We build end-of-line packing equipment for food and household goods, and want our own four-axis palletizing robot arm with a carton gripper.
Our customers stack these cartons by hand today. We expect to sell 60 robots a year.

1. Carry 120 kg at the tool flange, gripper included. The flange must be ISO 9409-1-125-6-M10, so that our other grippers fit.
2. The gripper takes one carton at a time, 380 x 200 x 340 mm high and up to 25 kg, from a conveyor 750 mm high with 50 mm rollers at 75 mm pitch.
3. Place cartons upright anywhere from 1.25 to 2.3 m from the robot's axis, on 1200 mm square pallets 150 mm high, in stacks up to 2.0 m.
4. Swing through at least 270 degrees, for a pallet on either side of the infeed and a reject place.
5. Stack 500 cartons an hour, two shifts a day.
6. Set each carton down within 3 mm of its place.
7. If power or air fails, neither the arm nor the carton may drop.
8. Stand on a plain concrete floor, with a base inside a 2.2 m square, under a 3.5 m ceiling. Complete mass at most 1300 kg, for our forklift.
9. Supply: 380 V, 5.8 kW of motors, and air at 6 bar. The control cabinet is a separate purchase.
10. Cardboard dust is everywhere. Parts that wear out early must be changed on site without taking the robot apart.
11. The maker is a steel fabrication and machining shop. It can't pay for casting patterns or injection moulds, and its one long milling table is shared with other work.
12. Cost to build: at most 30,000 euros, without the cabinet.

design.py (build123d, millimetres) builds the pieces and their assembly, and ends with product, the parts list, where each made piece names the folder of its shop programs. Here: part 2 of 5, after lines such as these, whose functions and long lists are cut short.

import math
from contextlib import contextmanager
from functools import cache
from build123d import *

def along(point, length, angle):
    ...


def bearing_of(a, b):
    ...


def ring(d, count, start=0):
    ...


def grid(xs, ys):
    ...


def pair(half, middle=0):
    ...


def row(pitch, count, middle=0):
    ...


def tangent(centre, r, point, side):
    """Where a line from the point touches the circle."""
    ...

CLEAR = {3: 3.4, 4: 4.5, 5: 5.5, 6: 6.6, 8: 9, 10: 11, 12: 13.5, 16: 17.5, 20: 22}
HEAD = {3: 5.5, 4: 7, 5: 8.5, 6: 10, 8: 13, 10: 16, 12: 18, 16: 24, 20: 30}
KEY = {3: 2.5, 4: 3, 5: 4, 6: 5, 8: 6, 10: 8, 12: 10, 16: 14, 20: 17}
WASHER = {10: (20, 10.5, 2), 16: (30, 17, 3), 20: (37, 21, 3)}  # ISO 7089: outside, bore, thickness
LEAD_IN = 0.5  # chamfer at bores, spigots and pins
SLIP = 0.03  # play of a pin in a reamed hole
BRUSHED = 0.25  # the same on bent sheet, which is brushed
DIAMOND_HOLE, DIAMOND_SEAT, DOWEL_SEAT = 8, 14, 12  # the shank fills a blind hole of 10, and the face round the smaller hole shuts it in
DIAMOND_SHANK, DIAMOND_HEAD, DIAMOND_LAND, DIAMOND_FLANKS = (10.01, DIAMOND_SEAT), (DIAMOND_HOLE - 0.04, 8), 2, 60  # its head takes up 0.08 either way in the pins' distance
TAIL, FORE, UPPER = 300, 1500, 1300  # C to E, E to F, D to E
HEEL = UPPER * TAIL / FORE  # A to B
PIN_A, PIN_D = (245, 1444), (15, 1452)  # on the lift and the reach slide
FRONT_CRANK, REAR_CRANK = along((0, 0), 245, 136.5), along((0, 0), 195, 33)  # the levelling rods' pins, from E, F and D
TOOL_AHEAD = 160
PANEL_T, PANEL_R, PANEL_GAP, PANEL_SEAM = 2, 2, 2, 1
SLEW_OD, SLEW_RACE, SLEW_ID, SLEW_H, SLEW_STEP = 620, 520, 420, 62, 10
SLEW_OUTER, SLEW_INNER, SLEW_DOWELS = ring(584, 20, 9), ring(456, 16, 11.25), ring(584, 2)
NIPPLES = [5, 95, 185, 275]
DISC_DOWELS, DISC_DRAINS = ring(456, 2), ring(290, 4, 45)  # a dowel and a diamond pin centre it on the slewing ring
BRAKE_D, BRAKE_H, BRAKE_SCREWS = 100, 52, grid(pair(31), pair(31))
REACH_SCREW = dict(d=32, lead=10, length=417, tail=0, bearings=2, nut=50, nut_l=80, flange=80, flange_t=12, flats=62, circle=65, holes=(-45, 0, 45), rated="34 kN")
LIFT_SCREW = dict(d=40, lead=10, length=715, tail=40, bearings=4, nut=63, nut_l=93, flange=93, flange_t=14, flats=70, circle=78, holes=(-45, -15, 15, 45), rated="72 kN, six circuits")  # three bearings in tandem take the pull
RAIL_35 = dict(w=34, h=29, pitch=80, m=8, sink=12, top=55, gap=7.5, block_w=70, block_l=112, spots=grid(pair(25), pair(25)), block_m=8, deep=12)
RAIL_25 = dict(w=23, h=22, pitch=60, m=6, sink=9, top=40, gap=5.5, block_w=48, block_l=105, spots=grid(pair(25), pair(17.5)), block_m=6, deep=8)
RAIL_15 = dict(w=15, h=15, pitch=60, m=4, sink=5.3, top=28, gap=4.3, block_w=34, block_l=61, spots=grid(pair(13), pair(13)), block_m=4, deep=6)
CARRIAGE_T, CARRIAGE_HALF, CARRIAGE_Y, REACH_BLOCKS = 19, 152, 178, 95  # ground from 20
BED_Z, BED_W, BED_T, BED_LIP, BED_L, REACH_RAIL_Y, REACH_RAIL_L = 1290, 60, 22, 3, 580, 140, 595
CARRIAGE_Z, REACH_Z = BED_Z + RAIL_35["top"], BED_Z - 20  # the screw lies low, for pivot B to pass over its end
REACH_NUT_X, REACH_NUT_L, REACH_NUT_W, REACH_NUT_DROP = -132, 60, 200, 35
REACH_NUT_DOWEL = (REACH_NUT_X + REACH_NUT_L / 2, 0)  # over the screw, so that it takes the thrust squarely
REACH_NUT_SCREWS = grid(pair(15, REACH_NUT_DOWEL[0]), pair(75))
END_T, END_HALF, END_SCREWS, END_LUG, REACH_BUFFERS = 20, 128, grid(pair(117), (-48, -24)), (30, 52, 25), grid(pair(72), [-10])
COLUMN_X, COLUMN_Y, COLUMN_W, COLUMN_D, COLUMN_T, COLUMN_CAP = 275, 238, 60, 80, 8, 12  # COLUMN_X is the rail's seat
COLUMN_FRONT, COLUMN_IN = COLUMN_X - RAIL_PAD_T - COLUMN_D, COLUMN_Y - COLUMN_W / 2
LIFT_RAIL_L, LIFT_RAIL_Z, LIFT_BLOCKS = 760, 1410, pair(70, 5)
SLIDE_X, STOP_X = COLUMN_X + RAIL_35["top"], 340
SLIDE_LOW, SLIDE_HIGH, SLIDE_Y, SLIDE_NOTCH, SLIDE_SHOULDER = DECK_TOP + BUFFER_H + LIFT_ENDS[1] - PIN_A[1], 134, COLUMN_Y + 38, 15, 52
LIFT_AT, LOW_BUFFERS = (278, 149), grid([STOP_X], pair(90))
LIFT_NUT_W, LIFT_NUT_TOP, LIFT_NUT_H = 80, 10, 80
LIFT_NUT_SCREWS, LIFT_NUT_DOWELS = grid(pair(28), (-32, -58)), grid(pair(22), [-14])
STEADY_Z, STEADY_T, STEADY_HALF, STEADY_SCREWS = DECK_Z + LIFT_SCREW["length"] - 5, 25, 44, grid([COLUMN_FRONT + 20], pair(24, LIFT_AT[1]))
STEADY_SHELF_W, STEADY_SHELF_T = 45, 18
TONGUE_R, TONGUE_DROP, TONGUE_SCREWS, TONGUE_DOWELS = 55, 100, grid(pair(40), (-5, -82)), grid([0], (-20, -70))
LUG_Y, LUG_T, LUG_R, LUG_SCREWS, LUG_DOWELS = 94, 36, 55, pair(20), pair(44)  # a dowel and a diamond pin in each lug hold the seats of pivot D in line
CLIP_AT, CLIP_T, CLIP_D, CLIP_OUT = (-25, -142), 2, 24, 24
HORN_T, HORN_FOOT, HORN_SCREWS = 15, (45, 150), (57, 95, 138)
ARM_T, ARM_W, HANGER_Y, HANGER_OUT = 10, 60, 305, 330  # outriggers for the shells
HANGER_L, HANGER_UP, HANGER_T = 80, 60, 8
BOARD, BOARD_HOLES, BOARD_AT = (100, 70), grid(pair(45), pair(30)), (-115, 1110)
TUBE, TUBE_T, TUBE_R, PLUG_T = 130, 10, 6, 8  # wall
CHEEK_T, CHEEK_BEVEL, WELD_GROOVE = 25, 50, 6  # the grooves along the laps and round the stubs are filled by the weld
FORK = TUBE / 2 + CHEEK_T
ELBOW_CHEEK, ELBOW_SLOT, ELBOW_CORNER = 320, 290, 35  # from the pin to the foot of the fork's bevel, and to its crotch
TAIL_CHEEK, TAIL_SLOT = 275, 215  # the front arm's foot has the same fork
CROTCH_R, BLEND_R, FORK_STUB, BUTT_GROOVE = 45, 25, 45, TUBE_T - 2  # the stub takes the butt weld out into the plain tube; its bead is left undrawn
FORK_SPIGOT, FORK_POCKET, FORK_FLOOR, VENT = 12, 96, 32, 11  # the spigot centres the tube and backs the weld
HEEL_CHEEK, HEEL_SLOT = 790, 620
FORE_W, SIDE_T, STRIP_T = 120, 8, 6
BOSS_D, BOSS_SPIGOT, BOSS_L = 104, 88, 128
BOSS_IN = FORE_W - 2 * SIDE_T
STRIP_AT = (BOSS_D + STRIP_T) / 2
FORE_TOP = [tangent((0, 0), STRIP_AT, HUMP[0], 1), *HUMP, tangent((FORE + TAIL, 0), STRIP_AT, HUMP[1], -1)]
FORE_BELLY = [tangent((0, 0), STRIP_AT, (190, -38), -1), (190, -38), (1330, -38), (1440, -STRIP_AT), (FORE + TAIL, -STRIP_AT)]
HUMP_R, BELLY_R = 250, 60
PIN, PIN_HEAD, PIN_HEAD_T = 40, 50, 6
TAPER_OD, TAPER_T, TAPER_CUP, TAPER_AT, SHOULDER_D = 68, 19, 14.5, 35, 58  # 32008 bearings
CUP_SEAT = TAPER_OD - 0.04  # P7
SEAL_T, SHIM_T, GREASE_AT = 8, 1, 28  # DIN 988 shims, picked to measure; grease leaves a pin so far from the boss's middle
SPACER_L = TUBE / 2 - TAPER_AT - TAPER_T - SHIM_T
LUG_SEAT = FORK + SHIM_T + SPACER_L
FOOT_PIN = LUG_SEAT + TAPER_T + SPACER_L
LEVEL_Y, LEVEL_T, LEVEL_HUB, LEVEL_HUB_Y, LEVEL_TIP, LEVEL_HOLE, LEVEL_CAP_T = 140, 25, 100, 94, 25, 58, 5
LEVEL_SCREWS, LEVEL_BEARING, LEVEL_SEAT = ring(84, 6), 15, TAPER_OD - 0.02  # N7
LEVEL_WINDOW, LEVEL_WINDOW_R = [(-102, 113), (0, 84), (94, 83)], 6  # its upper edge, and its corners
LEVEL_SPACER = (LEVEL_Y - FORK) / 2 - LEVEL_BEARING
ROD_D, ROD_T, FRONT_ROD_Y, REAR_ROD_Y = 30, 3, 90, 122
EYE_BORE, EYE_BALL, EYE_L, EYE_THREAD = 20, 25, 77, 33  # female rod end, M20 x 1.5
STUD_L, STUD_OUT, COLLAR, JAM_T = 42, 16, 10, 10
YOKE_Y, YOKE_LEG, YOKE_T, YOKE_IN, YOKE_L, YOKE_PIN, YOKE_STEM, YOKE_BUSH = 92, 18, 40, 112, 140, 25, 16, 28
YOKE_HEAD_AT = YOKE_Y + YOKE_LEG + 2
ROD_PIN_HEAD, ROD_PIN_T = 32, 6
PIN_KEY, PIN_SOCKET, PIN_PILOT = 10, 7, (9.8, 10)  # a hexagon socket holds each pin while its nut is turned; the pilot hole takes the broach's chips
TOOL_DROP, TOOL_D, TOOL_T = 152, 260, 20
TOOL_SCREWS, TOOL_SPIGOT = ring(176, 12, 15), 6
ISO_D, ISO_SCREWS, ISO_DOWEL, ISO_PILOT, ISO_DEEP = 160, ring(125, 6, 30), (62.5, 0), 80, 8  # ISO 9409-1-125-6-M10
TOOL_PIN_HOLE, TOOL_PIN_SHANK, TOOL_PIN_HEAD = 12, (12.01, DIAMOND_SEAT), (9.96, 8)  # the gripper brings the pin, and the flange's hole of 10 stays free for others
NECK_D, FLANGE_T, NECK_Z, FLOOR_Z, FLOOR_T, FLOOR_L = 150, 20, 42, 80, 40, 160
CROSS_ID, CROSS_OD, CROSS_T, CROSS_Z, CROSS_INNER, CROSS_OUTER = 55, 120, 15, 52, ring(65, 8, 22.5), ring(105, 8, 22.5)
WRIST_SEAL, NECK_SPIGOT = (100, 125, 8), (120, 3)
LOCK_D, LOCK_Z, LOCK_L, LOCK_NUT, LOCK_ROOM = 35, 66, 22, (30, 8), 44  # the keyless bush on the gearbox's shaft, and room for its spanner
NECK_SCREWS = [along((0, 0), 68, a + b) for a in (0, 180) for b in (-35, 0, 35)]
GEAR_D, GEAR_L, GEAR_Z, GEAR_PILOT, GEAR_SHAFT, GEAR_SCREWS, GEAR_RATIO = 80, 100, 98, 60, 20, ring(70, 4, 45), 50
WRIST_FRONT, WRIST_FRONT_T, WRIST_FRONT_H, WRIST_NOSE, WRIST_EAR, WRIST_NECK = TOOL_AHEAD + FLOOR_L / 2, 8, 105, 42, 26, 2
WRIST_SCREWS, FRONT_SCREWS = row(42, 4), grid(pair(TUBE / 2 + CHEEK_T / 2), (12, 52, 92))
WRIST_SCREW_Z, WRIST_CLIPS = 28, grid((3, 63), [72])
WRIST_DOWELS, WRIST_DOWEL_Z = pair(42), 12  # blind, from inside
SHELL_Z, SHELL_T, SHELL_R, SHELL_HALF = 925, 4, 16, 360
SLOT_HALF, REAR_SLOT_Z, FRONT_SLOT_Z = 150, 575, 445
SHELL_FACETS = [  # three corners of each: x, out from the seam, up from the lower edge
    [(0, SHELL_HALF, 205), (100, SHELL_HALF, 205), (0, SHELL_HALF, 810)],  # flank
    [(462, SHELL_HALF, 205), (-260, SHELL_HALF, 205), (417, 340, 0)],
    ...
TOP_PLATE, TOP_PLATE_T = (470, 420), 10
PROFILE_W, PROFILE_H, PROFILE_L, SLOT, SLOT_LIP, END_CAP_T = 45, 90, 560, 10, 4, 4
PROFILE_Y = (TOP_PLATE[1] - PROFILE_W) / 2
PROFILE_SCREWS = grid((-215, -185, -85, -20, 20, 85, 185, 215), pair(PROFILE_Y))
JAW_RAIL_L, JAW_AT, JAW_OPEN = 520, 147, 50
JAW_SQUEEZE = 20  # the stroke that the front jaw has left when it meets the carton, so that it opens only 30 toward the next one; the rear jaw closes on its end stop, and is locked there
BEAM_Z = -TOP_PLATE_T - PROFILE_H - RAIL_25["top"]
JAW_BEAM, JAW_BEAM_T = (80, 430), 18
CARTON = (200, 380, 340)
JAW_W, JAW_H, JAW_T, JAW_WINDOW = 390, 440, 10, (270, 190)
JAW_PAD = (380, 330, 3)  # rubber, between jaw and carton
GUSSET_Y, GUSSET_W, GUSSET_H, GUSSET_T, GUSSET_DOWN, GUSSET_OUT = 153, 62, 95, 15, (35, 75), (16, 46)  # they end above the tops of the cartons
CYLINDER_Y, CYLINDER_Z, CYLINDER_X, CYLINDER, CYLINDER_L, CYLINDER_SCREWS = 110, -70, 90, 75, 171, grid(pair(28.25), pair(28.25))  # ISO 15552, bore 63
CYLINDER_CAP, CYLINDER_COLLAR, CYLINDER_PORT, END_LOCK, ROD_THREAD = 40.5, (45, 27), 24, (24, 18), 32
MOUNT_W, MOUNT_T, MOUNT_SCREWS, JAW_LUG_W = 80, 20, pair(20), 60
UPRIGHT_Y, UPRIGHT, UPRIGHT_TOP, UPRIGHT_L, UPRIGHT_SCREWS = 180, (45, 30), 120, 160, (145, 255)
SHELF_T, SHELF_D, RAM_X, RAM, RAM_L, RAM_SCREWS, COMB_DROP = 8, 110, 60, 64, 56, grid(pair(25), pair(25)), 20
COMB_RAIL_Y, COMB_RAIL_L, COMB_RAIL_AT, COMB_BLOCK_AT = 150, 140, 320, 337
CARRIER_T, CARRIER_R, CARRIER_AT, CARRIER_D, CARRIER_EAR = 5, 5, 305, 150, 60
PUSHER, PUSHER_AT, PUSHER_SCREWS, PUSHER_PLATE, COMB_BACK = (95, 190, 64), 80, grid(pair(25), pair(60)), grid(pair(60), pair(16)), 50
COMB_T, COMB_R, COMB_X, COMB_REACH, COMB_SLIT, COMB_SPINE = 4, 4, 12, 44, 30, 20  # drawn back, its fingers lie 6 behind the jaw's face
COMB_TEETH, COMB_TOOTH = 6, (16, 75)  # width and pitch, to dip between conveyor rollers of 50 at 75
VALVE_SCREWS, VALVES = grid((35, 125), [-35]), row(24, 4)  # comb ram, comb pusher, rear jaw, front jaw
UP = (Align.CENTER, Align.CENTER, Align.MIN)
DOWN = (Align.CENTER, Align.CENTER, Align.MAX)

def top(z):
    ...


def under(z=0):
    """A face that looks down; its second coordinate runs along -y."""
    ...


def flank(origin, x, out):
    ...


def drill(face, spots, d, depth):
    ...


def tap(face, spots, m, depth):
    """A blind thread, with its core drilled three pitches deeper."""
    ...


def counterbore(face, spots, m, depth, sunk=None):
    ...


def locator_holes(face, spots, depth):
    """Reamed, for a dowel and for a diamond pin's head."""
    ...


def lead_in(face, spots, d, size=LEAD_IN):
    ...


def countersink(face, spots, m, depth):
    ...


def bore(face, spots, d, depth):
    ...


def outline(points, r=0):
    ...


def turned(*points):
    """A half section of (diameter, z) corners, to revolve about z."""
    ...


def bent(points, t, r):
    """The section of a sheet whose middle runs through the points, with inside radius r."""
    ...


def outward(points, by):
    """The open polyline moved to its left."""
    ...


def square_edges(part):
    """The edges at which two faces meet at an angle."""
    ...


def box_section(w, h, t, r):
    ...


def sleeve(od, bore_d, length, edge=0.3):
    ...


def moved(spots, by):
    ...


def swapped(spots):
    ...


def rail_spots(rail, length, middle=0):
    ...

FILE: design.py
def make_end_plate():
    """Carries the reach screw's floating bearing. It floats on its screws until the nut, run up to it, has centred it.
    The heel cheeks and the boss at B clear its top with both slides at the end of their buffers' stroke."""
    half = [(END_HALF, -62), (END_HALF, -10), (104, -10), (92, 10), (50, 10), (20, 34)]
    with BuildPart() as plate:
        extrude(outline(half + [(-y, z) for y, z in half[::-1]], 6), END_T)
        bore(top(END_T), [(0, 0)], 52, END_T)
        drill(top(END_T), END_SCREWS, 12.5, END_T)
        drill(top(END_T), REACH_BUFFERS, 12, END_T)
    return plate.part


def make_steady_shelf():
    """Welded to the right column; its milled top lies on z = 0."""
    with BuildPart() as shelf:
        with Locations((COLUMN_FRONT, COLUMN_IN, 0)):
            Box(STEADY_SHELF_W, COLUMN_IN - LIFT_AT[1] + STEADY_HALF, STEADY_SHELF_T, align=(Align.MIN, Align.MAX, Align.MAX))
        drill(top(0), STEADY_SCREWS, 10, STEADY_SHELF_T)
    return shelf.part


def make_screw_steady():
    """Carries the lift screw's floating bearing and its brake, and is centred like the end plate."""
    with BuildPart() as steady:
        with BuildSketch(), Locations((COLUMN_FRONT, LIFT_AT[1])):
            RectangleRounded(LIFT_AT[0] + STEADY_HALF - COLUMN_FRONT, 2 * STEADY_HALF, 8, align=(Align.MIN, Align.CENTER))
        extrude(amount=STEADY_T)
        bore(top(STEADY_T), [LIFT_AT], 52, STEADY_T)
        tap(top(STEADY_T), moved(BRAKE_SCREWS, LIFT_AT), 5, 15)
        drill(top(STEADY_T), STEADY_SCREWS, CLEAR[12], STEADY_T)
    return steady.part


def nut_spots(screw):
    """The DIN 69051 flange: six holes up to size 32, eight from size 40."""
    return [along((0, 0), screw["circle"] / 2, side + a) for side in (0, 180) for a in screw["holes"]]


REACH_BLOCK_AT = grid(pair(REACH_BLOCKS), pair(REACH_RAIL_Y))
LIFT_BLOCK_AT = grid(pair(COLUMN_Y), LIFT_BLOCKS)
LUG_MIDDLE = LUG_Y + LUG_T / 2
HORN_Y = LEVEL_Y + HORN_T / 2
LUG_DROP = PIN_D[1] - CARRIAGE_Z - CARRIAGE_T


def block_spots(blocks, rail):
    return [spot for at in blocks for spot in moved(rail["spots"], at)]


def make_reach_carriage():
    x, y, nose = CARRIAGE_HALF, CARRIAGE_Y, REACH_NUT_X
    with BuildPart() as plate:
        extrude(outline([(-x, -y), (x, -y), (x, -100), (70, -100), (70, 100), (x, 100), (x, y), (-x, y), (-x, 100), (nose, 100), (nose, -100), (-x, -100)], 10), CARRIAGE_T)
        face = top(CARRIAGE_T)
        drill(face, block_spots(REACH_BLOCK_AT, RAIL_35), CLEAR[8], CARRIAGE_T)
        counterbore(face, REACH_NUT_SCREWS, 10, CARRIAGE_T)
        drill(under(), [REACH_NUT_DOWEL], 10, DOWEL_SEAT + 2)
        drill(face, grid(LUG_DOWELS, pair(LUG_MIDDLE)), 10, DIAMOND_SEAT)
        counterbore(under(), grid(LUG_SCREWS, pair(LUG_MIDDLE)), 12, CARRIAGE_T)
        counterbore(under(), grid(HORN_SCREWS, [HORN_Y]), 8, CARRIAGE_T)
        tap(face, [CLIP_AT], 6, 13)
    return plate.part


def make_reach_nut_block():
    high = CARRIAGE_Z - REACH_Z
    with BuildPart() as block:
        with Locations((0, -REACH_NUT_DROP, 0)):
            Box(REACH_NUT_W, high + REACH_NUT_DROP, REACH_NUT_L, align=(Align.CENTER, Align.MIN, Align.MIN))
        bore(top(REACH_NUT_L), [(0, 0)], REACH_SCREW["nut"], REACH_NUT_L)
        tap(top(REACH_NUT_L), nut_spots(REACH_SCREW), 8, 16)
        seat = flank((0, high, -REACH_NUT_X), (0, 0, 1), (0, 1, 0))
        tap(seat, REACH_NUT_SCREWS, 10, 20)
        drill(seat, [REACH_NUT_DOWEL], 10, DOWEL_SEAT)
    return block.part


LUG_NIPPLE = flank((0, LUG_R, LUG_SEAT + TAPER_T - 1 - LUG_Y), (1, 0, 0), (0, 1, 0))  # between bearing and seal


def make_foot_lug():
    with BuildPart() as lug:
        with BuildSketch():
            Circle(LUG_R)
            Rectangle(2 * LUG_R, LUG_DROP, align=(Align.CENTER, Align.MAX))
        extrude(amount=LUG_T)
        bore(top(LUG_T), [(0, 0)], CUP_SEAT, LUG_Y + LUG_T - LUG_SEAT)
        drill(top(LUG_T), [(0, 0)], SHOULDER_D, LUG_Y + LUG_T - LUG_SEAT + 2)
        drill(top(LUG_T), [(0, 0)], PIN_HEAD + 0.6, LUG_T)  # a gap seal round the spacer keeps the grease in
        sole = flank((0, -LUG_DROP, LUG_T / 2), (1, 0, 0), (0, -1, 0))
        tap(sole, grid(LUG_SCREWS, [0]), 12, 22)
        locator_holes(sole, grid(LUG_DOWELS, [0]), 15)
        drill(LUG_NIPPLE, [(0, 0)], 6, LUG_R - 30)
    return lug.part


def make_rod_horn():
    a, b = (HORN_FOOT[0], -LUG_DROP), (HORN_FOOT[1], -LUG_DROP)
    with BuildPart() as horn:
        with BuildSketch():
            add(outline([a, b, (b[0], b[1] + 25), tangent(REAR_CRANK, LEVEL_TIP, (b[0], b[1] + 25), 1), tangent(REAR_CRANK, LEVEL_TIP, (a[0], a[1] + 25), -1), (a[0], a[1] + 25)]))
            with Locations(REAR_CRANK):
                Circle(LEVEL_TIP)
        extrude(amount=HORN_T)
        bore(top(HORN_T), [REAR_CRANK], EYE_BORE, HORN_T)
        tap(flank((0, -LUG_DROP, HORN_T / 2), (1, 0, 0), (0, -1, 0)), grid(HORN_SCREWS, [0]), 8, 17)
    return horn.part


def make_lift_carriage():
    """Its first coordinate runs along y; the rear arm leans back through its notch."""
    half = [(SLIDE_Y, SLIDE_LOW), (SLIDE_Y, SLIDE_HIGH), (COLUMN_Y - 42, SLIDE_HIGH), (COLUMN_Y - 42, SLIDE_SHOULDER), (105, SLIDE_SHOULDER), (105, SLIDE_NOTCH)]
    with BuildPart() as plate:
        extrude(outline(half + [(-y, z) for y, z in half[::-1]], 12), CARRIAGE_T)
        face = top(CARRIAGE_T)
        drill(face, block_spots(LIFT_BLOCK_AT, RAIL_35), CLEAR[8], CARRIAGE_T)
        drill(face, TONGUE_SCREWS, CLEAR[12], CARRIAGE_T)
        locator_holes(face, TONGUE_DOWELS, CARRIAGE_T)
        drill(face, moved(LIFT_NUT_SCREWS, (LIFT_AT[1], 0)), CLEAR[10], CARRIAGE_T)
        locator_holes(face, moved(LIFT_NUT_DOWELS, (LIFT_AT[1], 0)), CARRIAGE_T)
    return plate.part


def make_lift_nut_block():
    back = SLIDE_X - LIFT_AT[0]
    with BuildPart() as block:
        with Locations((0, 0, LIFT_NUT_TOP)):
            Box(2 * back, LIFT_NUT_W, LIFT_NUT_H, align=DOWN)
        bore(top(LIFT_NUT_TOP), [(0, 0)], LIFT_SCREW["nut"], LIFT_NUT_H)
        tap(top(LIFT_NUT_TOP), nut_spots(LIFT_SCREW), 8, 14)
        tap(Plane.YZ.offset(back), LIFT_NUT_SCREWS, 10, 19)
        drill(Plane.YZ.offset(back), LIFT_NUT_DOWELS, 10, DIAMOND_SEAT)
    return block.part


def bearing_seats():
    """Seats for two taper roller bearings and their seals, in a boss that lies about z = 0."""
    for face in (top(BOSS_L / 2), under(-BOSS_L / 2)):
        bore(face, [(0, 0)], CUP_SEAT, BOSS_L / 2 - TAPER_AT)
    drill(top(BOSS_L / 2), [(0, 0)], SHOULDER_D, BOSS_L)


def make_lift_tongue():
    back = SLIDE_X - PIN_A[0]
    upper, lower = (back, SLIDE_NOTCH), (back - 35, -TONGUE_DROP)
    with BuildPart() as tongue:
        with BuildSketch():
            Circle(TONGUE_R)
            add(outline([upper, tangent((0, 0), TONGUE_R, upper, 1), tangent((0, 0), TONGUE_R, lower, -1), lower, (back, -TONGUE_DROP)]))
        extrude(amount=BOSS_L / 2, both=True)
        bearing_seats()
        face = flank((back, 0, 0), (0, 0, -1), (1, 0, 0))
        tap(face, TONGUE_SCREWS, 12, 29)
        drill(face, TONGUE_DOWELS, 10, DIAMOND_SEAT)
    return tongue.part


# ================================================================ shells
def shell_body(inset):
    """The whole outer form of the right shell, less the inset, running on past its seam and its lower edge."""
    ends = [[(0, -80, 0), (100, -80, 0), (0, -80, 100)], [(0, 0, -70), (100, 0, -70), (0, 300, -45)]]
    with BuildPart() as body:
        Box(2000, 2000, 3000)
        for corners in SHELL_FACETS + ends:
            a, b, c = (Vector(p) for p in corners)
            inward = (b - a).cross(c - a).normalized()
            inward *= math.copysign(1, inward.dot(Vector(0, 100, 450) - a))
            split(bisect_by=Plane(a + inward * SHELL_R, z_dir=inward))
    return offset(body.part, SHELL_R - inset, kind=Kind.ARC, mode=Mode.PRIVATE)


def make_right_shell():
    outer, inner = shell_body(0), shell_body(SHELL_T)
    with BuildPart() as shell:
        add(outer)
        add(inner, mode=Mode.SUBTRACT)
        split(bisect_by=Plane.XY)
        split(bisect_by=Plane.XZ.offset(-PANEL_SEAM), keep=Keep.BOTTOM)
        extrude(Plane.XZ * outline([(-600, FRONT_SLOT_Z), (0, FRONT_SLOT_Z), (0, REAR_SLOT_Z), (600, REAR_SLOT_Z), (600, 1100), (-600, 1100)]), SLOT_HALF, dir=(0, 1, 0), mode=Mode.SUBTRACT)
    return shell.part


def make_left_shell():
    right = make_right_shell()
    with BuildPart() as shell:
        add(right)
        mirror(about=Plane.XZ, mode=Mode.REPLACE)
    return shell.part


def make_shell_hanger():  # bonded inside the flank
    with BuildPart() as hanger:
        extrude(Plane.YZ * outline([(0, 0), (HANGER_L, 0), (HANGER_L, HANGER_T), (HANGER_T, HANGER_T), (HANGER_T, HANGER_UP), (0, HANGER_UP)]), ARM_W / 2, both=True)
        drill(top(HANGER_T), [(0, SHELL_HALF - SHELL_T - HANGER_Y)], 8, HANGER_T)
    return hanger.part


def make_sensor_board():  # gathers the four sensors of the slides
    with BuildPart() as board:
        Box(*BOARD, 1.6, align=UP)
        drill(top(1.6), BOARD_HOLES, 3.2, 1.6)
    return board.part


# ================================================================ arms
def arm_tube(length):
    with BuildPart() as tube:
        extrude(Plane.YZ * box_section(TUBE, TUBE, TUBE_T, TUBE_R), length)
    return tube.part


FRONT_TUBE_L, REAR_TUBE_L = UPPER - ELBOW_CHEEK - TAIL_CHEEK - 2 * FORK_STUB, UPPER + HEEL - TAIL_CHEEK - FORK_STUB - HEEL_SLOT


def make_front_arm_tube():
    return arm_tube(FRONT_TUBE_L)


def make_rear_arm_tube():
    return arm_tube(REAR_TUBE_L)


def plug_outline():
    inside = TUBE - 2 * TUBE_T - 0.1
    with BuildSketch(mode=Mode.PRIVATE) as sketch:
        RectangleRounded(inside, inside, 2)
    return sketch.sketch


def make_tube_plug():
    with BuildPart() as plug:
        extrude(plug_outline(), PLUG_T)
        drill(top(PLUG_T), [(0, 0)], VENT, PLUG_T)
    return plug.part


def cheek_outline(length, corner=TUBE / 2):
    """From the rounded end about the pin, along x."""
    with BuildSketch(mode=Mode.PRIVATE) as sketch:
        with Locations((corner - TUBE / 2, 0)):
            Rectangle(length + TUBE / 2 - corner, TUBE, align=(Align.MIN, Align.CENTER))
        with Locations(*set(grid([corner - TUBE / 2], pair(TUBE / 2 - corner)))):
            Circle(corner)
        if corner < TUBE / 2:
            Rectangle(TUBE, TUBE - 2 * corner)
    return sketch.sketch


def fork(cheek, slot, corner=TUBE / 2):
    """In one piece: its pin lies along z, and its stub runs along x to the tube."""
    h, end, bevel = TUBE / 2, cheek + FORK_STUB, cheek - CHEEK_T * math.tan(math.radians(CHEEK_BEVEL))
    half = [(slot, h), (-h, h), (-h, FORK), (bevel, FORK), (cheek, h), (end, h)]
    with BuildPart() as part:
        with BuildSketch(Plane.XZ) as profile:
            add(outline(half + [(x, -z) for x, z in half[::-1]]))
            for x, z, r in ((slot, h, CROTCH_R), (bevel, FORK, BLEND_R), (cheek, h, BLEND_R)):
                fillet([profile.vertices().sort_by_distance((x, s * z))[0] for s in (-1, 1)], r)
        extrude(amount=h, both=True)
        extrude(cheek_outline(end, corner), FORK, both=True, mode=Mode.INTERSECT)
        chamfer(part.faces().sort_by(Axis.X)[-1].edges(), BUTT_GROOVE)
        extrude(Plane.YZ.offset(end) * plug_outline(), FORK_SPIGOT)
        tip = Plane.YZ.offset(end + FORK_SPIGOT)
        drill(tip, [(0, 0)], FORK_POCKET, end + FORK_SPIGOT - slot - FORK_FLOOR)
        drill(tip, [(0, 0)], VENT, end + FORK_SPIGOT - slot)
        for face in (top(FORK), under(-FORK)):
            bore(face, [(0, 0)], PIN, CHEEK_T)
    return part.part


def make_elbow_fork():
    return fork(ELBOW_CHEEK, ELBOW_SLOT, ELBOW_CORNER)


def make_arm_fork():
    return fork(TAIL_CHEEK, TAIL_SLOT)


def make_heel_cheek():
    """One side of the rear arm's long fork: from pivot A along x to the bevel on the tube."""
    with BuildPart() as plate:
        extrude(cheek_outline(HEEL_CHEEK), CHEEK_T)
        split(bisect_by=Plane((HEEL_CHEEK, 0, 0), z_dir=(-1, 0, -math.tan(math.radians(CHEEK_BEVEL)))))
        bore(top(CHEEK_T), grid((0, HEEL), [0]), PIN, CHEEK_T)
        for y in pair(TUBE / 2):  # with the tube's corner, each groove takes a weld of 6 throat
            lead_in(under(), [(HEEL_SLOT, y)], 0, WELD_GROOVE)
            extrude(Plane.YZ.offset(HEEL_SLOT) * outline([(y - WELD_GROOVE, 0), (y + WELD_GROOVE, 0), (y, WELD_GROOVE)]), HEEL_CHEEK - HEEL_SLOT, mode=Mode.SUBTRACT)
    return plate.part


def make_pivot_boss():
    a, b, c = BOSS_IN / 2, BOSS_L / 2, LEAD_IN
    with BuildPart() as boss:
        half = [(BOSS_D, a), (BOSS_SPIGOT, a), (BOSS_SPIGOT, b - c), (BOSS_SPIGOT - 2 * c, b), (0, b)]
        revolve(turned(*half, *[(d, -z) for d, z in half[::-1]]), Axis.Z)
        bearing_seats()
    return boss.part


def make_forearm_side():
    with BuildPart() as side:
        with BuildSketch():
            with BuildLine():
                back, belly = outward(FORE_TOP, STRIP_T / 2), outward(FORE_BELLY, -STRIP_T / 2)
                FilletPolyline(*back, radius=HUMP_R + STRIP_T)
                FilletPolyline(*belly[:3], along(belly[2], 55, bearing_of(belly[2], belly[3])), radius=BELLY_R)
                FilletPolyline(along(belly[2], 55, bearing_of(belly[2], belly[3])), *belly[3:], radius=BELLY_R + STRIP_T)
                ThreePointArc(belly[0], (-STRIP_AT - STRIP_T / 2, 0), back[0])
                ThreePointArc(back[-1], (FORE + TAIL + STRIP_AT + STRIP_T / 2, 0), belly[-1])
            make_face()
        extrude(amount=SIDE_T, dir=(0, 0, 1))
        drill(top(SIDE_T), grid((0, FORE, FORE + TAIL), [0]), BOSS_SPIGOT + 0.4, SIDE_T)
    return side.part


def make_forearm_back():
    with BuildPart() as strip:
        extrude(bent(FORE_TOP, STRIP_T, HUMP_R), BOSS_IN, dir=(0, 0, 1))
        chamfer(square_edges(strip), BRUSHED)
    return strip.part


def make_forearm_belly():
    with BuildPart() as strip:
        extrude(bent(FORE_BELLY, STRIP_T, BELLY_R), BOSS_IN, dir=(0, 0, 1))
        chamfer(square_edges(strip), BRUSHED)
    return strip.part

def make_link_side():
    with BuildPart() as side:
        with BuildSketch(), Locations((TAIL / 2, 0)):
            SlotCenterToCenter(TAIL, BOSS_D + 2 * STRIP_T)
        extrude(amount=SIDE_T)
        drill(top(SIDE_T), grid((0, TAIL), [0]), BOSS_SPIGOT + 0.4, SIDE_T)
    return side.part


# ================================================================ pivots
def pivot_pin(grip, middle=FORK):
    """Its head lies under z = 0; its end stops short, so that the cap draws the stack tight."""
    d, end, c = PIN - SLIP, grip - 1, 1
    with BuildPart() as pin:
        revolve(turned((0, -PIN_HEAD_T), (PIN_HEAD - 2 * c, -PIN_HEAD_T), (PIN_HEAD, c - PIN_HEAD_T), (PIN_HEAD, 0), (d, 0), (d, end - c), (d - 2 * c, end), (0, end)), Axis.Z)
        tap(top(end), [(0, 0)], 8, 24)
        drill(under(-PIN_HEAD_T), [(0, 0)], 10, 8)  # M10 x 1, and the grease's way from there to between the bearings
        drill(under(-PIN_HEAD_T), [(0, 0)], 9, PIN_HEAD_T + middle - GREASE_AT + 4)
        drill(radial(d / 2, 0, middle - GREASE_AT), [(0, 0)], 3.5, d / 2)
    return pin.part


def make_pivot_pin():
    return pivot_pin(2 * FORK)


def make_elbow_pin():
    return pivot_pin(FORK + LEVEL_Y)


def make_foot_pin():
    return pivot_pin(2 * FOOT_PIN, FOOT_PIN)


def pin_cap(d, t):
    with BuildPart() as cap:
        Cylinder(d / 2, t, align=UP)
        chamfer(cap.edges().group_by(Axis.Z)[-1], 1)
        countersink(top(t), [(0, 0)], 8, t)
    return cap.part


def make_pin_cap():
    return pin_cap(PIN_HEAD, PIN_HEAD_T + 1)


def make_elbow_cap():
    return pin_cap(LEVEL_HOLE - 6, LEVEL_T + LEVEL_CAP_T)


def make_seal_spacer():
    return sleeve(PIN_HEAD, PIN, SPACER_L, LEAD_IN)


def make_preload_sleeve():  # between the inner rings, faced to measure at assembly
    """Its collar keeps it near the boss's axis until the pin comes; the grease passes round the pin and out through its holes."""
    half = [(PIN + 2, TAPER_AT), (47, TAPER_AT), (48, TAPER_AT - LEAD_IN), (48, 19.5), (SHOULDER_D - 1, 15)]
    with BuildPart() as part:
        revolve(turned(*half, *[(d, -z) for d, z in half[::-1]]), Axis.Z)
        for z in pair(GREASE_AT):
            drill(radial(24, 0, z), [(0, 0)], 4.5, 24)
    return part.part


def make_elbow_spacer():
    return sleeve(48, PIN + 0.5, LEVEL_SPACER)


# ================================================================ levelling
def make_level_plate():
    p, q, r, hub = FRONT_CRANK, REAR_CRANK, LEVEL_TIP, LEVEL_HUB / 2
    with BuildPart() as plate:
        with BuildSketch():
            with BuildLine():
                ThreePointArc(along(p, r, 48), (0, 108), along(q, r, 118))
                ThreePointArc(along(q, r, 118), along(q, r, 30), along(q, r, -65))
                ThreePointArc(along(q, r, -65), (100, 36), along((0, 0), hub, -30))
                ThreePointArc(along((0, 0), hub, -30), (0, -hub), along((0, 0), hub, 200))
                ThreePointArc(along((0, 0), hub, 200), (-105, 78), along(p, r, 238))
                ThreePointArc(along(p, r, 238), along(p, r, 140), along(p, r, 48))
            make_face()
        extrude(amount=LEVEL_T, dir=(0, 0, 1))
        with BuildSketch() as window:
            with BuildLine():
                ThreePointArc(*LEVEL_WINDOW)
                Polyline(LEVEL_WINDOW[2], (22, 0), (-12, 0), LEVEL_WINDOW[0])
            make_face()
            Circle(hub + 2, mode=Mode.SUBTRACT)
            fillet(window.vertices().filter_by(lambda v: v.Y > 1), LEVEL_WINDOW_R)
        extrude(amount=LEVEL_T, dir=(0, 0, 1), mode=Mode.SUBTRACT)
        face = top(LEVEL_T)
        drill(face, [(0, 0)], LEVEL_HOLE, LEVEL_T)
        drill(face, LEVEL_SCREWS, CLEAR[6], LEVEL_T)
        bore(face, [p, q], EYE_BORE, LEVEL_T)
    return plate.part


def make_level_hub():
    length = LEVEL_Y - LEVEL_HUB_Y
    with BuildPart() as hub:
        Cylinder(LEVEL_HUB / 2, length, align=UP)
        chamfer(hub.edges().group_by(Axis.Z)[0], 1)
        bore(top(length), [(0, 0)], LEVEL_SEAT, 2 * LEVEL_BEARING + LEVEL_SPACER)
        drill(top(length), [(0, 0)], LEVEL_HOLE + 2, length)
        tap(top(length), LEVEL_SCREWS, 6, 17)
    return hub.part


def make_level_cover():
    with BuildPart() as cover:
        Cylinder(LEVEL_HUB / 2, LEVEL_CAP_T, align=UP)
        Hole(LEVEL_HOLE / 2)
        countersink(top(LEVEL_CAP_T), LEVEL_SCREWS, 6, LEVEL_CAP_T)
    return cover.part


ROD_END_AT = EYE_L + STUD_OUT + COLLAR  # from a rod end's centre to the tube
YOKE_END_AT = YOKE_L + STUD_OUT + COLLAR
REAR_ROD_L, FRONT_ROD_L = UPPER - 2 * ROD_END_AT, FORE - ROD_END_AT - YOKE_END_AT
REAR_SPACER, FRONT_SPACER = (LEVEL_Y - y - EYE_BALL / 2 for y in (REAR_ROD_Y, FRONT_ROD_Y))


def make_rear_rod():
    return sleeve(ROD_D, ROD_D - 2 * ROD_T, REAR_ROD_L, 0)


def make_front_rod():
    return sleeve(ROD_D, ROD_D - 2 * ROD_T, FRONT_ROD_L, 0)


def make_rod_stud():
    """Welded into the tube, which ends at z = 0; M20 x 1.5."""
    plug, tip = ROD_D - 2 * ROD_T - 0.2, COLLAR + STUD_L
    with BuildPart() as stud:
        revolve(turned((0, -25), (plug - 2, -25), (plug, -24), (plug, 0), (ROD_D, 0), (ROD_D, COLLAR), (17.6, COLLAR), (17.6, COLLAR + 4), (20, COLLAR + 4), (20, tip - 1.2), (17.6, tip), (0, tip)), Axis.Z)
    return stud.part


def nut_end(d, grip):
    """The half section of a pin's M16 end, from a shank of diameter d whose nut seats at grip."""
    return [(d, grip - 5.5), (d - 1, grip - 5), (13.6, grip - 5), (13.6, grip - 1), (16, grip - 1), (16, grip + 8.3), (13.6, grip + 9.5), (0, grip + 9.5)]


ROD_PIN_TOP = [(0, -ROD_PIN_T), (ROD_PIN_HEAD - 2, -ROD_PIN_T), (ROD_PIN_HEAD, 1 - ROD_PIN_T), (ROD_PIN_HEAD, 0)]


def pin_socket():
    drill(under(-ROD_PIN_T), [(0, 0)], *PIN_PILOT)
    hex_socket(PIN_SOCKET - ROD_PIN_T, PIN_KEY, PIN_SOCKET)


def rod_pin(plate, spacer):
    """Through plate, spacer and ball; its head lies under z = 0."""
    d = EYE_BORE - SLIP
    with BuildPart() as pin:
        revolve(turned(*ROD_PIN_TOP, (d, 0), *nut_end(d, plate + spacer + EYE_BALL)), Axis.Z)
        pin_socket()
    return pin.part


def make_rod_pin():
    return rod_pin(HORN_T, REAR_SPACER)


def make_middle_rod_pin():
    return rod_pin(LEVEL_T, REAR_SPACER)


def make_long_rod_pin():
    return rod_pin(LEVEL_T, FRONT_SPACER)


def make_rod_spacer():
    return sleeve(27, EYE_BORE + 0.5, REAR_SPACER)


def make_long_rod_spacer():
    with BuildPart() as spacer:
        revolve(turned((EYE_BORE + 0.5, 0), (46, 0), (46, FRONT_SPACER - 4), (27, FRONT_SPACER - 3), (27, FRONT_SPACER), (EYE_BORE + 0.5, FRONT_SPACER)), Axis.Z)
    return spacer.part


def make_yoke():
    """Arches over the wrist motor: x along the rod, y across the wrist."""
    out, r = YOKE_Y + YOKE_LEG, YOKE_T / 2
    with BuildPart() as yoke:
        with BuildSketch() as arch:
            with Locations((-r, 0)):
                Rectangle(YOKE_L + r, 2 * out, align=(Align.MIN, Align.CENTER))
            with Locations((YOKE_IN, 0)):
                Rectangle(2 * YOKE_L, 2 * YOKE_Y, align=(Align.MAX, Align.CENTER), mode=Mode.SUBTRACT)
            for corner, radius in (((YOKE_IN, YOKE_Y), 45), ((YOKE_IN, -YOKE_Y), 45), ((YOKE_L, out), 75), ((YOKE_L, -out), 5)):
                fillet(arch.vertices().sort_by_distance(corner)[0], radius)
        extrude(amount=r, both=True)
        with BuildSketch(Plane.XZ):
            Circle(r)
            Rectangle(YOKE_L, YOKE_T, align=(Align.MIN, Align.CENTER))
        extrude(amount=out, both=True, mode=Mode.INTERSECT)
        for s in (-1, 1):
            bore(flank((0, s * out, 0), (1, 0, 0), (0, s, 0)), [(0, 0)], YOKE_BUSH, YOKE_LEG)
        drill(Plane.YZ.offset(YOKE_L), [(-FRONT_ROD_Y, 0)], 20, 30)
        drill(Plane.YZ.offset(YOKE_L), [(-FRONT_ROD_Y, 0)], 18.5, 35)
    return yoke.part


def make_yoke_pin():
    """Its shoulder is drawn against the wrist's side, so that the yoke stays free; its head lies under z = 0."""
    d, stem, shoulder = YOKE_PIN - 0.05, YOKE_STEM - SLIP, YOKE_HEAD_AT - FORK
    with BuildPart() as pin:
        revolve(turned(*ROD_PIN_TOP, (d, 0), (d, shoulder), (stem, shoulder), *nut_end(stem, shoulder + CHEEK_T + WASHER[16][2])), Axis.Z)
        pin_socket()
    return pin.part


# ================================================================ wrist
WRIST_LOW = FLOOR_Z - TOOL_DROP


def wrist_side(hand):
    """About the pivot F; hand 1 is the left side, whose outer face looks along +z."""
    g, front, heel = FRONT_CRANK, (-WRIST_FRONT, WRIST_LOW + WRIST_FRONT_H), (-72, WRIST_LOW)
    slope = bearing_of((0, 0), g) - math.degrees(math.acos((WRIST_NOSE - WRIST_NECK) / math.hypot(*g)))
    outer, inner = (top(CHEEK_T), under())[::hand]
    flip = lambda spots: [(x, hand * y) for x, y in spots]
    with BuildPart() as side:
        with BuildSketch() as plate:
            add(outline([(-WRIST_FRONT, WRIST_LOW), heel, tangent((0, 0), WRIST_NOSE, heel, 1), along((0, 0), WRIST_NOSE, slope), along(g, WRIST_NECK, slope), tangent(g, WRIST_EAR, front, -1), front]))
            Circle(WRIST_NOSE)
            with Locations(g):
                Circle(WRIST_EAR)
            fillet(plate.vertices().sort_by_distance(along(g, WRIST_EAR, slope - 90))[0], 30)  # the yoke dips behind the ear at full height
        extrude(amount=CHEEK_T)
        bore(outer, [(0, 0)], PIN, CHEEK_T)
        bore(outer, flip([g]), YOKE_STEM, CHEEK_T)
        counterbore(outer, flip(grid([x - TOOL_AHEAD for x in WRIST_SCREWS], [WRIST_LOW + WRIST_SCREW_Z])), 8, CHEEK_T)
        locator_holes(inner, grid([x - TOOL_AHEAD for x in WRIST_DOWELS[::-1]], [-hand * (WRIST_LOW + WRIST_DOWEL_Z)]), 14)
        tap(flank((-WRIST_FRONT, WRIST_LOW, CHEEK_T / 2), (0, 1, 0), (-1, 0, 0)), grid([z for y, z in FRONT_SCREWS if y > 0], [0]), 6, 14)
    return side.part


def make_left_wrist_side():
    return wrist_side(1)


def make_right_wrist_side():
    return wrist_side(-1)


def make_wrist_floor():
    with BuildPart() as floor:
        Box(FLOOR_L, TUBE, FLOOR_T, align=UP)
        face = top(FLOOR_T)
        drill(face, [(0, 0)], GEAR_D + 2, FLOOR_Z + FLOOR_T - GEAR_Z)
        bore(top(GEAR_Z - FLOOR_Z), [(0, 0)], GEAR_PILOT, GEAR_Z - FLOOR_Z)
        drill(top(GEAR_Z - FLOOR_Z), GEAR_SCREWS, CLEAR[6], GEAR_Z - FLOOR_Z)
        bore(under(), [(0, 0)], *NECK_SPIGOT)
        lead_in(under(NECK_SPIGOT[1]), [(0, 0)], GEAR_PILOT)
        counterbore(face, NECK_SCREWS, 6, FLOOR_T, 6)
        for s in (-1, 1):
            tap(flank((0, s * TUBE / 2, WRIST_SCREW_Z), (1, 0, 0), (0, s, 0)), grid(WRIST_SCREWS, [0]), 8, 17)
            drill(flank((0, s * TUBE / 2, WRIST_DOWEL_Z), (1, 0, 0), (0, s, 0)), grid(WRIST_DOWELS, [0]), 10, DIAMOND_SEAT)
    return floor.part


def make_wrist_front():
    with BuildPart() as plate:
        with BuildSketch():
            RectangleRounded(2 * FORK, WRIST_FRONT_H, 3, align=(Align.CENTER, Align.MIN))
        extrude(amount=WRIST_FRONT_T)
        drill(top(WRIST_FRONT_T), FRONT_SCREWS, CLEAR[6], WRIST_FRONT_T)
        drill(top(WRIST_FRONT_T), WRIST_CLIPS, 6, WRIST_FRONT_T)
    return plate.part


def make_wrist_neck():
    spigot, high = NECK_SPIGOT[0] - 0.1, FLOOR_Z + NECK_SPIGOT[1] - 0.3
    with BuildPart() as neck:
        revolve(turned((0, NECK_Z), (NECK_D - 1, NECK_Z), (NECK_D, NECK_Z + LEAD_IN), (NECK_D, FLOOR_Z), (spigot, FLOOR_Z), (spigot, high - LEAD_IN), (spigot - 1, high), (0, high)), Axis.Z)
        bore(under(NECK_Z), [(0, 0)], WRIST_SEAL[1], WRIST_SEAL[2])
        bore(under(NECK_Z + WRIST_SEAL[2]), [(0, 0)], CROSS_OD, CROSS_Z + CROSS_T - NECK_Z - WRIST_SEAL[2])
        drill(top(high), [(0, 0)], 92, high - NECK_Z)
        drill(top(high), CROSS_OUTER, 5, high - CROSS_Z - CROSS_T)
        tap(top(FLOOR_Z), NECK_SCREWS, 6, 13)
    return neck.part


STEM_TOP = 90


def make_wrist_flange():
    low, high, stem = TOOL_T, TOOL_T + FLANGE_T, CROSS_ID - SLIP
    with BuildPart() as flange:
        revolve(turned((0, low), (ISO_D - 1, low), (ISO_D, low + 0.5), (ISO_D, high - 0.5), (ISO_D - 1, high), (WRIST_SEAL[0], high), (WRIST_SEAL[0], CROSS_Z - 3), (WRIST_SEAL[0] - 2, CROSS_Z - 2), (76, CROSS_Z - 2), (76, CROSS_Z), (stem, CROSS_Z), (stem, STEM_TOP - 1), (stem - 2, STEM_TOP), (0, STEM_TOP)), Axis.Z)
        bore(under(low), [(0, 0)], ISO_PILOT, ISO_DEEP)
        drill(under(low), [(0, 0)], LOCK_ROOM, LOCK_Z - low)
        bore(top(STEM_TOP), [(0, 0)], LOCK_D, STEM_TOP - low)
        counterbore(under(low + ISO_DEEP), CROSS_INNER, 5, CROSS_Z - low - ISO_DEEP)
        drill(top(high), ISO_SCREWS, 10, FLANGE_T)
        drill(under(low), [ISO_DOWEL], 10, DIAMOND_SEAT)
    return flange.part


def make_tool_disc():
    spigot, high = ISO_PILOT - 0.05, TOOL_T + TOOL_SPIGOT
    with BuildPart() as disc:
        revolve(turned((0, 0), (TOOL_D, 0), (TOOL_D, TOOL_T - 2), (TOOL_D - 4, TOOL_T), (spigot, TOOL_T), (spigot, high - LEAD_IN), (spigot - 1, high), (0, high)), Axis.Z)
        drill(top(high), [(0, 0)], 40, high)
        drill(top(TOOL_T), ISO_SCREWS, CLEAR[10], TOOL_T)
        drill(top(TOOL_T), [ISO_DOWEL], TOOL_PIN_HOLE, DIAMOND_SEAT)
        drill(top(TOOL_T), TOOL_SCREWS, CLEAR[6], TOOL_T)
    return disc.part


# ================================================================ carton clamp
def profile_outline():
    """The 45 x 90 slotted profile, slot 10."""
    w, h = PROFILE_W / 2, PROFILE_H / 2
    slot = [(-SLOT / 2, 0), (-SLOT / 2, SLOT_LIP), (-10, SLOT_LIP), (-10, 10), (-6, 14.5), (6, 14.5), (10, 10), (10, SLOT_LIP), (SLOT / 2, SLOT_LIP), (SLOT / 2, 0)]
    half = [(-w + 2, -h), *[(u, v - h) for u, v in slot], (w - 2, -h), (w, 2 - h), *[(w - v, u + at) for at in pair(w) for u, v in slot], (w, h - 2)]
    return half + [(-u, -v) for u, v in half]


PROFILE_CORES, PROFILE_VOID = grid([0], pair(PROFILE_W / 2)), [(-19, -9), (19, -9), (19, 9), (-19, 9)]


def make_clamp_profile():
    with BuildPart() as bar:
        with BuildSketch():
            add(outline(profile_outline()))
            add(outline(PROFILE_VOID), mode=Mode.SUBTRACT)
            with Locations(*PROFILE_CORES):
                Circle(3.4, mode=Mode.SUBTRACT)
        extrude(amount=PROFILE_L / 2, both=True)
        for face in (top(PROFILE_L / 2), under(-PROFILE_L / 2)):
            drill(face, PROFILE_CORES, 8, 20)
    return bar.part


def make_profile_cap():
    with BuildPart() as cap:
        with BuildSketch():
            RectangleRounded(PROFILE_W, PROFILE_H, 2)
        extrude(amount=END_CAP_T)
        drill(top(END_CAP_T), PROFILE_CORES, CLEAR[8], END_CAP_T)
    return cap.part


VALVE_SPOTS = moved(VALVE_SCREWS, (-PROFILE_Y, TOP_PLATE_T + PROFILE_H / 2))


def make_valve_plate():
    w, h = PROFILE_W / 2, PROFILE_H / 2
    with BuildPart() as plate:
        extrude(outline([(w, -h), (w, h), (10 - PROFILE_Y, h), (10 - PROFILE_Y, -22), (-w, -22), (-w, -h)], 2), END_CAP_T)
        drill(top(END_CAP_T), PROFILE_CORES, CLEAR[8], END_CAP_T)
        drill(top(END_CAP_T), VALVE_SPOTS, CLEAR[5], END_CAP_T)
    return plate.part


MOUNT_SPOTS = [(s * (CYLINDER_X + MOUNT_T / 2 - spare), -s * CYLINDER_Y + u) for s, spare in ((-1, JAW_SQUEEZE), (1, 0)) for u in MOUNT_SCREWS]


def make_clamp_plate():
    with BuildPart() as plate:
        with BuildSketch():
            RectangleRounded(*TOP_PLATE, 6)
            Circle(76, mode=Mode.SUBTRACT)
        extrude(amount=-TOP_PLATE_T)
        drill(top(0), TOOL_SCREWS, 6, TOP_PLATE_T)
        drill(top(0), PROFILE_SCREWS, CLEAR[8], TOP_PLATE_T)
        countersink(top(0), MOUNT_SPOTS, 8, TOP_PLATE_T)
    return plate.part


def make_cylinder_mount():
    high = -TOP_PLATE_T - CYLINDER_Z
    with BuildPart() as mount:
        with Locations((0, -MOUNT_W / 2, 0)):
            Box(MOUNT_W, high + MOUNT_W / 2, MOUNT_T, align=(Align.CENTER, Align.MIN, Align.MIN))
        bore(under(), [(0, 0)], CYLINDER_COLLAR[0], MOUNT_T)
        drill(top(MOUNT_T), CYLINDER_SCREWS, CLEAR[8], MOUNT_T)
        tap(flank((0, high, MOUNT_T / 2), (1, 0, 0), (0, 1, 0)), grid(MOUNT_SCREWS, [0]), 8, 18)
    return mount.part


def make_jaw_lug():  # takes the cylinder's rod
    low = BEAM_Z - CYLINDER_Z
    with BuildPart() as lug:
        with Locations((0, low, 0)):
            Box(JAW_LUG_W, 20 - low, MOUNT_T, align=(Align.CENTER, Align.MIN, Align.MIN))
        drill(top(MOUNT_T), [(0, 0)], 17, MOUNT_T)
        tap(flank((0, low, MOUNT_T / 2), (1, 0, 0), (0, -1, 0)), grid(MOUNT_SCREWS, [0]), 8, 20)
    return lug.part


JAW_FACE = CARTON[0] / 2 + JAW_PAD[2]
JAW_BACK = JAW_FACE + JAW_T
LUG_SPOTS = grid([-MOUNT_T / 2], [u - CYLINDER_Y for u in MOUNT_SCREWS])
GUSSET_SPOTS = grid([JAW_BACK + u - JAW_AT for u in GUSSET_OUT], pair(GUSSET_Y))


def make_jaw_beam():
    with BuildPart() as beam:
        with BuildSketch():
            RectangleRounded(*JAW_BEAM, 4)
        extrude(amount=-JAW_BEAM_T)
        drill(top(0), block_spots(grid([0], pair(PROFILE_Y)), RAIL_25), CLEAR[6], JAW_BEAM_T)
        drill(top(0), LUG_SPOTS, CLEAR[8], JAW_BEAM_T)
        drill(top(0), GUSSET_SPOTS, CLEAR[6], JAW_BEAM_T)
    return beam.part


def make_jaw_gusset():
    with BuildPart() as gusset:
        extrude(outline([(0, 0), (GUSSET_W, 0), (GUSSET_W, -22), (18, -GUSSET_H), (0, -GUSSET_H)]), GUSSET_T / 2, both=True)
        tap(flank((0, 0, 0), (1, 0, 0), (0, 1, 0)), grid(GUSSET_OUT, [0]), 6, 15)
        tap(flank((0, 0, 0), (0, -1, 0), (-1, 0, 0)), grid(GUSSET_DOWN, [0]), 6, 17)
    return gusset.part


JAW_SPOTS = grid(pair(GUSSET_Y), [-z for z in GUSSET_DOWN])
UPRIGHT_SPOTS = grid(pair(UPRIGHT_Y), [-z for z in UPRIGHT_SCREWS])


def make_front_jaw():
    """Hangs from y = 0; the pad lies on its underside."""
    with BuildPart() as jaw:
        with BuildSketch():
            RectangleRounded(JAW_W, JAW_H, 4, align=(Align.CENTER, Align.MAX))
        extrude(amount=JAW_T)
        countersink(under(), [(x, -y) for x, y in JAW_SPOTS], 6, JAW_T)
    return jaw.part


def make_rear_jaw():
    with BuildPart() as jaw:
        add(make_front_jaw())
        with BuildSketch(), Locations((0, -JAW_H / 2)):
            RectangleRounded(*JAW_WINDOW, 12)
        extrude(amount=JAW_T, mode=Mode.SUBTRACT)
        countersink(under(), [(x, -y) for x, y in UPRIGHT_SPOTS], 6, JAW_T)
        drill(top(JAW_T), [(y, z) for y in pair(COMB_RAIL_Y) for z, _ in rail_spots(RAIL_15, COMB_RAIL_L, -COMB_RAIL_AT)], 4, JAW_T)
    return jaw.part


def make_jaw_pad():  # open where the rear jaw has its window
    with BuildPart() as pad:
        with BuildSketch():
            with Locations((0, 3 - JAW_H)):
                RectangleRounded(*JAW_PAD[:2], 4, align=(Align.CENTER, Align.MIN))
            with Locations((0, -(JAW_H + JAW_WINDOW[1]) / 2)):
                RectangleRounded(JAW_WINDOW[0], JAW_H, 12, align=(Align.CENTER, Align.MIN), mode=Mode.SUBTRACT)
        extrude(amount=JAW_PAD[2])
    return pad.part


def make_jaw_upright():
    with BuildPart() as bar:
        with BuildSketch():
            RectangleRounded(*UPRIGHT, 3, align=(Align.MIN, Align.CENTER))
        extrude(amount=-UPRIGHT_L)
        tap(flank((0, 0, UPRIGHT_TOP), (0, 0, -1), (-1, 0, 0)), grid(UPRIGHT_SCREWS, [0]), 6, 17)
        tap(top(0), [(UPRIGHT[0] * 2 / 3, 0)], 8, 20)
    return bar.part


def make_ram_shelf():
    with BuildPart() as shelf:
        y = UPRIGHT_Y + UPRIGHT[1] / 2
        extrude(outline([(0, -y), (UPRIGHT[0], -y), (SHELF_D, -50), (SHELF_D, 50), (UPRIGHT[0], y), (0, y)], 3), SHELF_T)
        drill(top(SHELF_T), grid([UPRIGHT[0] * 2 / 3], pair(UPRIGHT_Y)), CLEAR[8], SHELF_T)
        drill(top(SHELF_T), moved(RAM_SCREWS, (RAM_X, 0)), CLEAR[6], SHELF_T)
        drill(top(SHELF_T), [(RAM_X, 0)], 26, SHELF_T)
    return shelf.part


CARRIER_X = RAIL_15["top"] + CARRIER_T / 2
CARRIER_LINE = [(CARRIER_D + CARRIER_X, -CARRIER_AT - CARRIER_T / 2), (CARRIER_X, -CARRIER_AT - CARRIER_T / 2), (CARRIER_X, -CARRIER_AT - CARRIER_EAR)]
CARRIER_W = 2 * COMB_RAIL_Y + 80
EAR_SPOTS = block_spots(grid(pair(COMB_RAIL_Y), [-COMB_BLOCK_AT]), RAIL_15)
PUSHER_SPOTS = moved(PUSHER_SCREWS, (PUSHER_AT + PUSHER[0] / 2, 0))


def make_comb_carrier():
    """Rides up and down behind the rear jaw: x from the jaw's back, y up from its top, z across."""
    with BuildPart() as carrier:
        extrude(bent(CARRIER_LINE, CARRIER_T, CARRIER_R), CARRIER_W / 2, both=True)
        with BuildSketch(Plane.YZ.offset(RAIL_15["top"])), Locations((-CARRIER_AT - 30, 0)):
            RectangleRounded(200, 2 * COMB_RAIL_Y - 60, 8, align=(Align.MAX, Align.CENTER))
        extrude(amount=CARRIER_T, mode=Mode.SUBTRACT)
        chamfer(square_edges(carrier), BRUSHED)
        drill(Plane.YZ.offset(RAIL_15["top"] + CARRIER_T), swapped(EAR_SPOTS), CLEAR[4], CARRIER_T)
        shelf = flank((0, -CARRIER_AT, 0), (1, 0, 0), (0, 1, 0))
        drill(shelf, PUSHER_SPOTS, CLEAR[6], CARRIER_T)
        drill(shelf, [(RAM_X, 0)], CLEAR[10], CARRIER_T)
    return carrier.part


PUSHER_Z = -CARRIER_AT - CARRIER_T - PUSHER[2] / 2 - 22
COMB_TOP = -JAW_H - 2  # of the fingers
COMB_LINE = [(COMB_X - COMB_T / 2, PUSHER_Z + 28), (COMB_X - COMB_T / 2, COMB_TOP - COMB_T / 2), (-JAW_T - JAW_PAD[2] - COMB_REACH, COMB_TOP - COMB_T / 2)]


def make_comb():
    """Its fingers reach under the carton, and are slit up its back to clear the rollers when it drops; coordinates as the carrier's."""
    width, back = (COMB_TEETH - 1) * COMB_TOOTH[1] + COMB_TOOTH[0], Plane.YZ.offset(COMB_X)
    with BuildPart() as comb:
        extrude(bent(COMB_LINE, COMB_T, COMB_R), width / 2, both=True)
        with BuildSketch(back):
            with Locations(*grid([COMB_TOP + COMB_SLIT + COMB_SPINE], pair(width / 2))):
                RectangleRounded(300, width - 220, 6, align=(Align.MIN, Align.CENTER))
            with Locations(*grid([COMB_TOP + COMB_SLIT], row(COMB_TOOTH[1], COMB_TEETH - 1))):
                RectangleRounded(60, COMB_TOOTH[1] - COMB_TOOTH[0], 6, align=(Align.MAX, Align.CENTER))
        extrude(amount=-100, mode=Mode.SUBTRACT)
        chamfer(square_edges(comb), BRUSHED)
        drill(back, swapped(moved(PUSHER_PLATE, (0, PUSHER_Z))), CLEAR[6], COMB_T)
    return comb.part


# ================================================================ bought parts, to their catalogue sizes
def hex_socket(z, key, depth):
    extrude(Pos(0, 0, z) * Face(Wire.make_polygon(ring(key / math.cos(math.pi / 6), 6))), depth, dir=(0, 0, -1), mode=Mode.SUBTRACT)


@cache
def cap_screw(m, length):
    with BuildPart() as screw:
        revolve(turned((0, -length), (m - 1, -length), (m, 0.5 - length), (m, 0), (HEAD[m], 0), (HEAD[m], 0.9 * m), (HEAD[m] - 0.2 * m, m), (0, m)), Axis.Z)
        hex_socket(m, KEY[m], 0.55 * m)
    return screw.part


@cache
def sunk_screw(m, length):
    with BuildPart() as screw:
        revolve(turned((0, -length), (m - 1, -length), (m, 0.5 - length), (m, -0.62 * m), (2.24 * m, 0), (0, 0)), Axis.Z)
        hex_socket(0, KEY[m] - 1, 0.4 * m)
    return screw.part


@cache
def button_screw(m, length):
    with BuildPart() as screw:
        revolve(turned((0, -length), (m - 1, -length), (m, 0.5 - length), (m, 0), (1.75 * m, 0), (1.75 * m, 0.1 * m), (1.4 * m, 0.36 * m), (0.8 * m, 0.55 * m), (0, 0.55 * m)), Axis.Z)
        hex_socket(0.55 * m, KEY[m] - 1, 0.35 * m)
    return screw.part


@cache
def set_screw(m, length):
    with BuildPart() as screw:
        revolve(turned((0, -length), (m / 2, -length), (m, m / 4 - length), (m, 0), (0, 0)), Axis.Z)
        hex_socket(0, m / 2, 0.6 * m)
    return screw.part


def hex_nut(m, flats, height):
    with BuildPart() as nut:
        with BuildSketch():
            RegularPolygon(flats / 2, 6, major_radius=False)
            Circle(m / 2, mode=Mode.SUBTRACT)
        extrude(amount=height)
    return nut.part


def spindle(*points):
    with BuildPart() as part:
        revolve(turned(*points), Axis.Z)
    return part.part


def dowel(d, length):
    return spindle((0, 0), (d - 2, 0), (d, 1), (d, length - 1), (d - 2, length), (0, length))


def diamond_pin(shank_size=DIAMOND_SHANK, head_size=DIAMOND_HEAD):
    """Its head is relieved along x, and bears on two lands across it."""
    (shank, seat), (head, high) = shank_size, head_size
    end, slope = seat + high, math.tan(math.radians(DIAMOND_FLANKS / 2))
    waist = (DIAMOND_LAND + slope * math.sqrt(head**2 - DIAMOND_LAND**2)) / 2
    tip = waist / slope
    with BuildPart() as pin:
        revolve(turned((0, 0), (shank - 2, 0), (shank, 1), (shank, seat), (head, seat), (head, end - 1), (head - 2, end), (0, end)), Axis.Z)
        with BuildSketch(top(seat)):
            Circle(head)
            add(outline([(waist, 0), (0, tip), (-waist, 0), (0, -tip)]), mode=Mode.SUBTRACT)
        extrude(amount=high, mode=Mode.SUBTRACT)
    return pin.part


def race(inner, outer, width):
    return sleeve(outer, inner, width, min(LEAD_IN, width / 8))


def circlip():
    with BuildPart() as clip:
        add(race(23.9, 31, 1.2))
        Box(20, 3, 3, align=(Align.MIN, Align.CENTER, Align.CENTER), mode=Mode.SUBTRACT)
    return clip.part


def taper_cup():
    return spindle((56.5, 0), (TAPER_OD - 1, 0), (TAPER_OD, 0.5), (TAPER_OD, TAPER_CUP), (63.6, TAPER_CUP))


def taper_cone():  # with its rollers and cage
    return spindle((PIN, 0), (47, 0), (47, 2), (57.4, 2), (63.9, 15.4), (53, 15.4), (53, TAPER_T), (PIN, TAPER_T))


def lip_seal(shaft, seat, width):
    return spindle((shaft, 1), (shaft + 3, 3), (seat - 4, 3), (seat - 4, 0), (seat, 0), (seat, width), (shaft + 1, width), (shaft, width - 2))


def slewing_outer():
    with BuildPart() as part:
        revolve(turned((SLEW_RACE + 1, 0), (SLEW_OD - 3, 0), (SLEW_OD, 1.5), (SLEW_OD, SLEW_H - 1.5), (SLEW_OD - 3, SLEW_H), (SLEW_RACE + 1, SLEW_H)), Axis.Z)
        with Locations((0, 0, (SLEW_H + SLEW_STEP) / 2)):
            Torus(SLEW_RACE / 2, 12.55, mode=Mode.SUBTRACT)
        drill(top(SLEW_H), SLEW_OUTER, CLEAR[16], SLEW_H)
        locator_holes(under(), SLEW_DOWELS, 14)
        for a in NIPPLES:
            drill(radial(SLEW_OD / 2, a, SLEW_H / 2), [(0, 0)], 10, 12)
    return part.part


def radial(r, angle, z):
    return Plane((*along((0, 0), r, angle), z), (0, 0, 1), (*along((0, 0), 1, angle), 0))


def slewing_inner():  # with its row of 25 mm balls
    with BuildPart() as part:
        revolve(turned((SLEW_ID, SLEW_STEP), (SLEW_RACE - 1, SLEW_STEP), (SLEW_RACE - 1, SLEW_H + SLEW_STEP), (SLEW_ID, SLEW_H + SLEW_STEP)), Axis.Z)
        with Locations((0, 0, (SLEW_H + SLEW_STEP) / 2)):
            Torus(SLEW_RACE / 2, 12.4)
        drill(top(SLEW_H + SLEW_STEP), SLEW_INNER, 12, 30)
        locator_holes(top(SLEW_H + SLEW_STEP), DISC_DOWELS, 14)
    return part.part
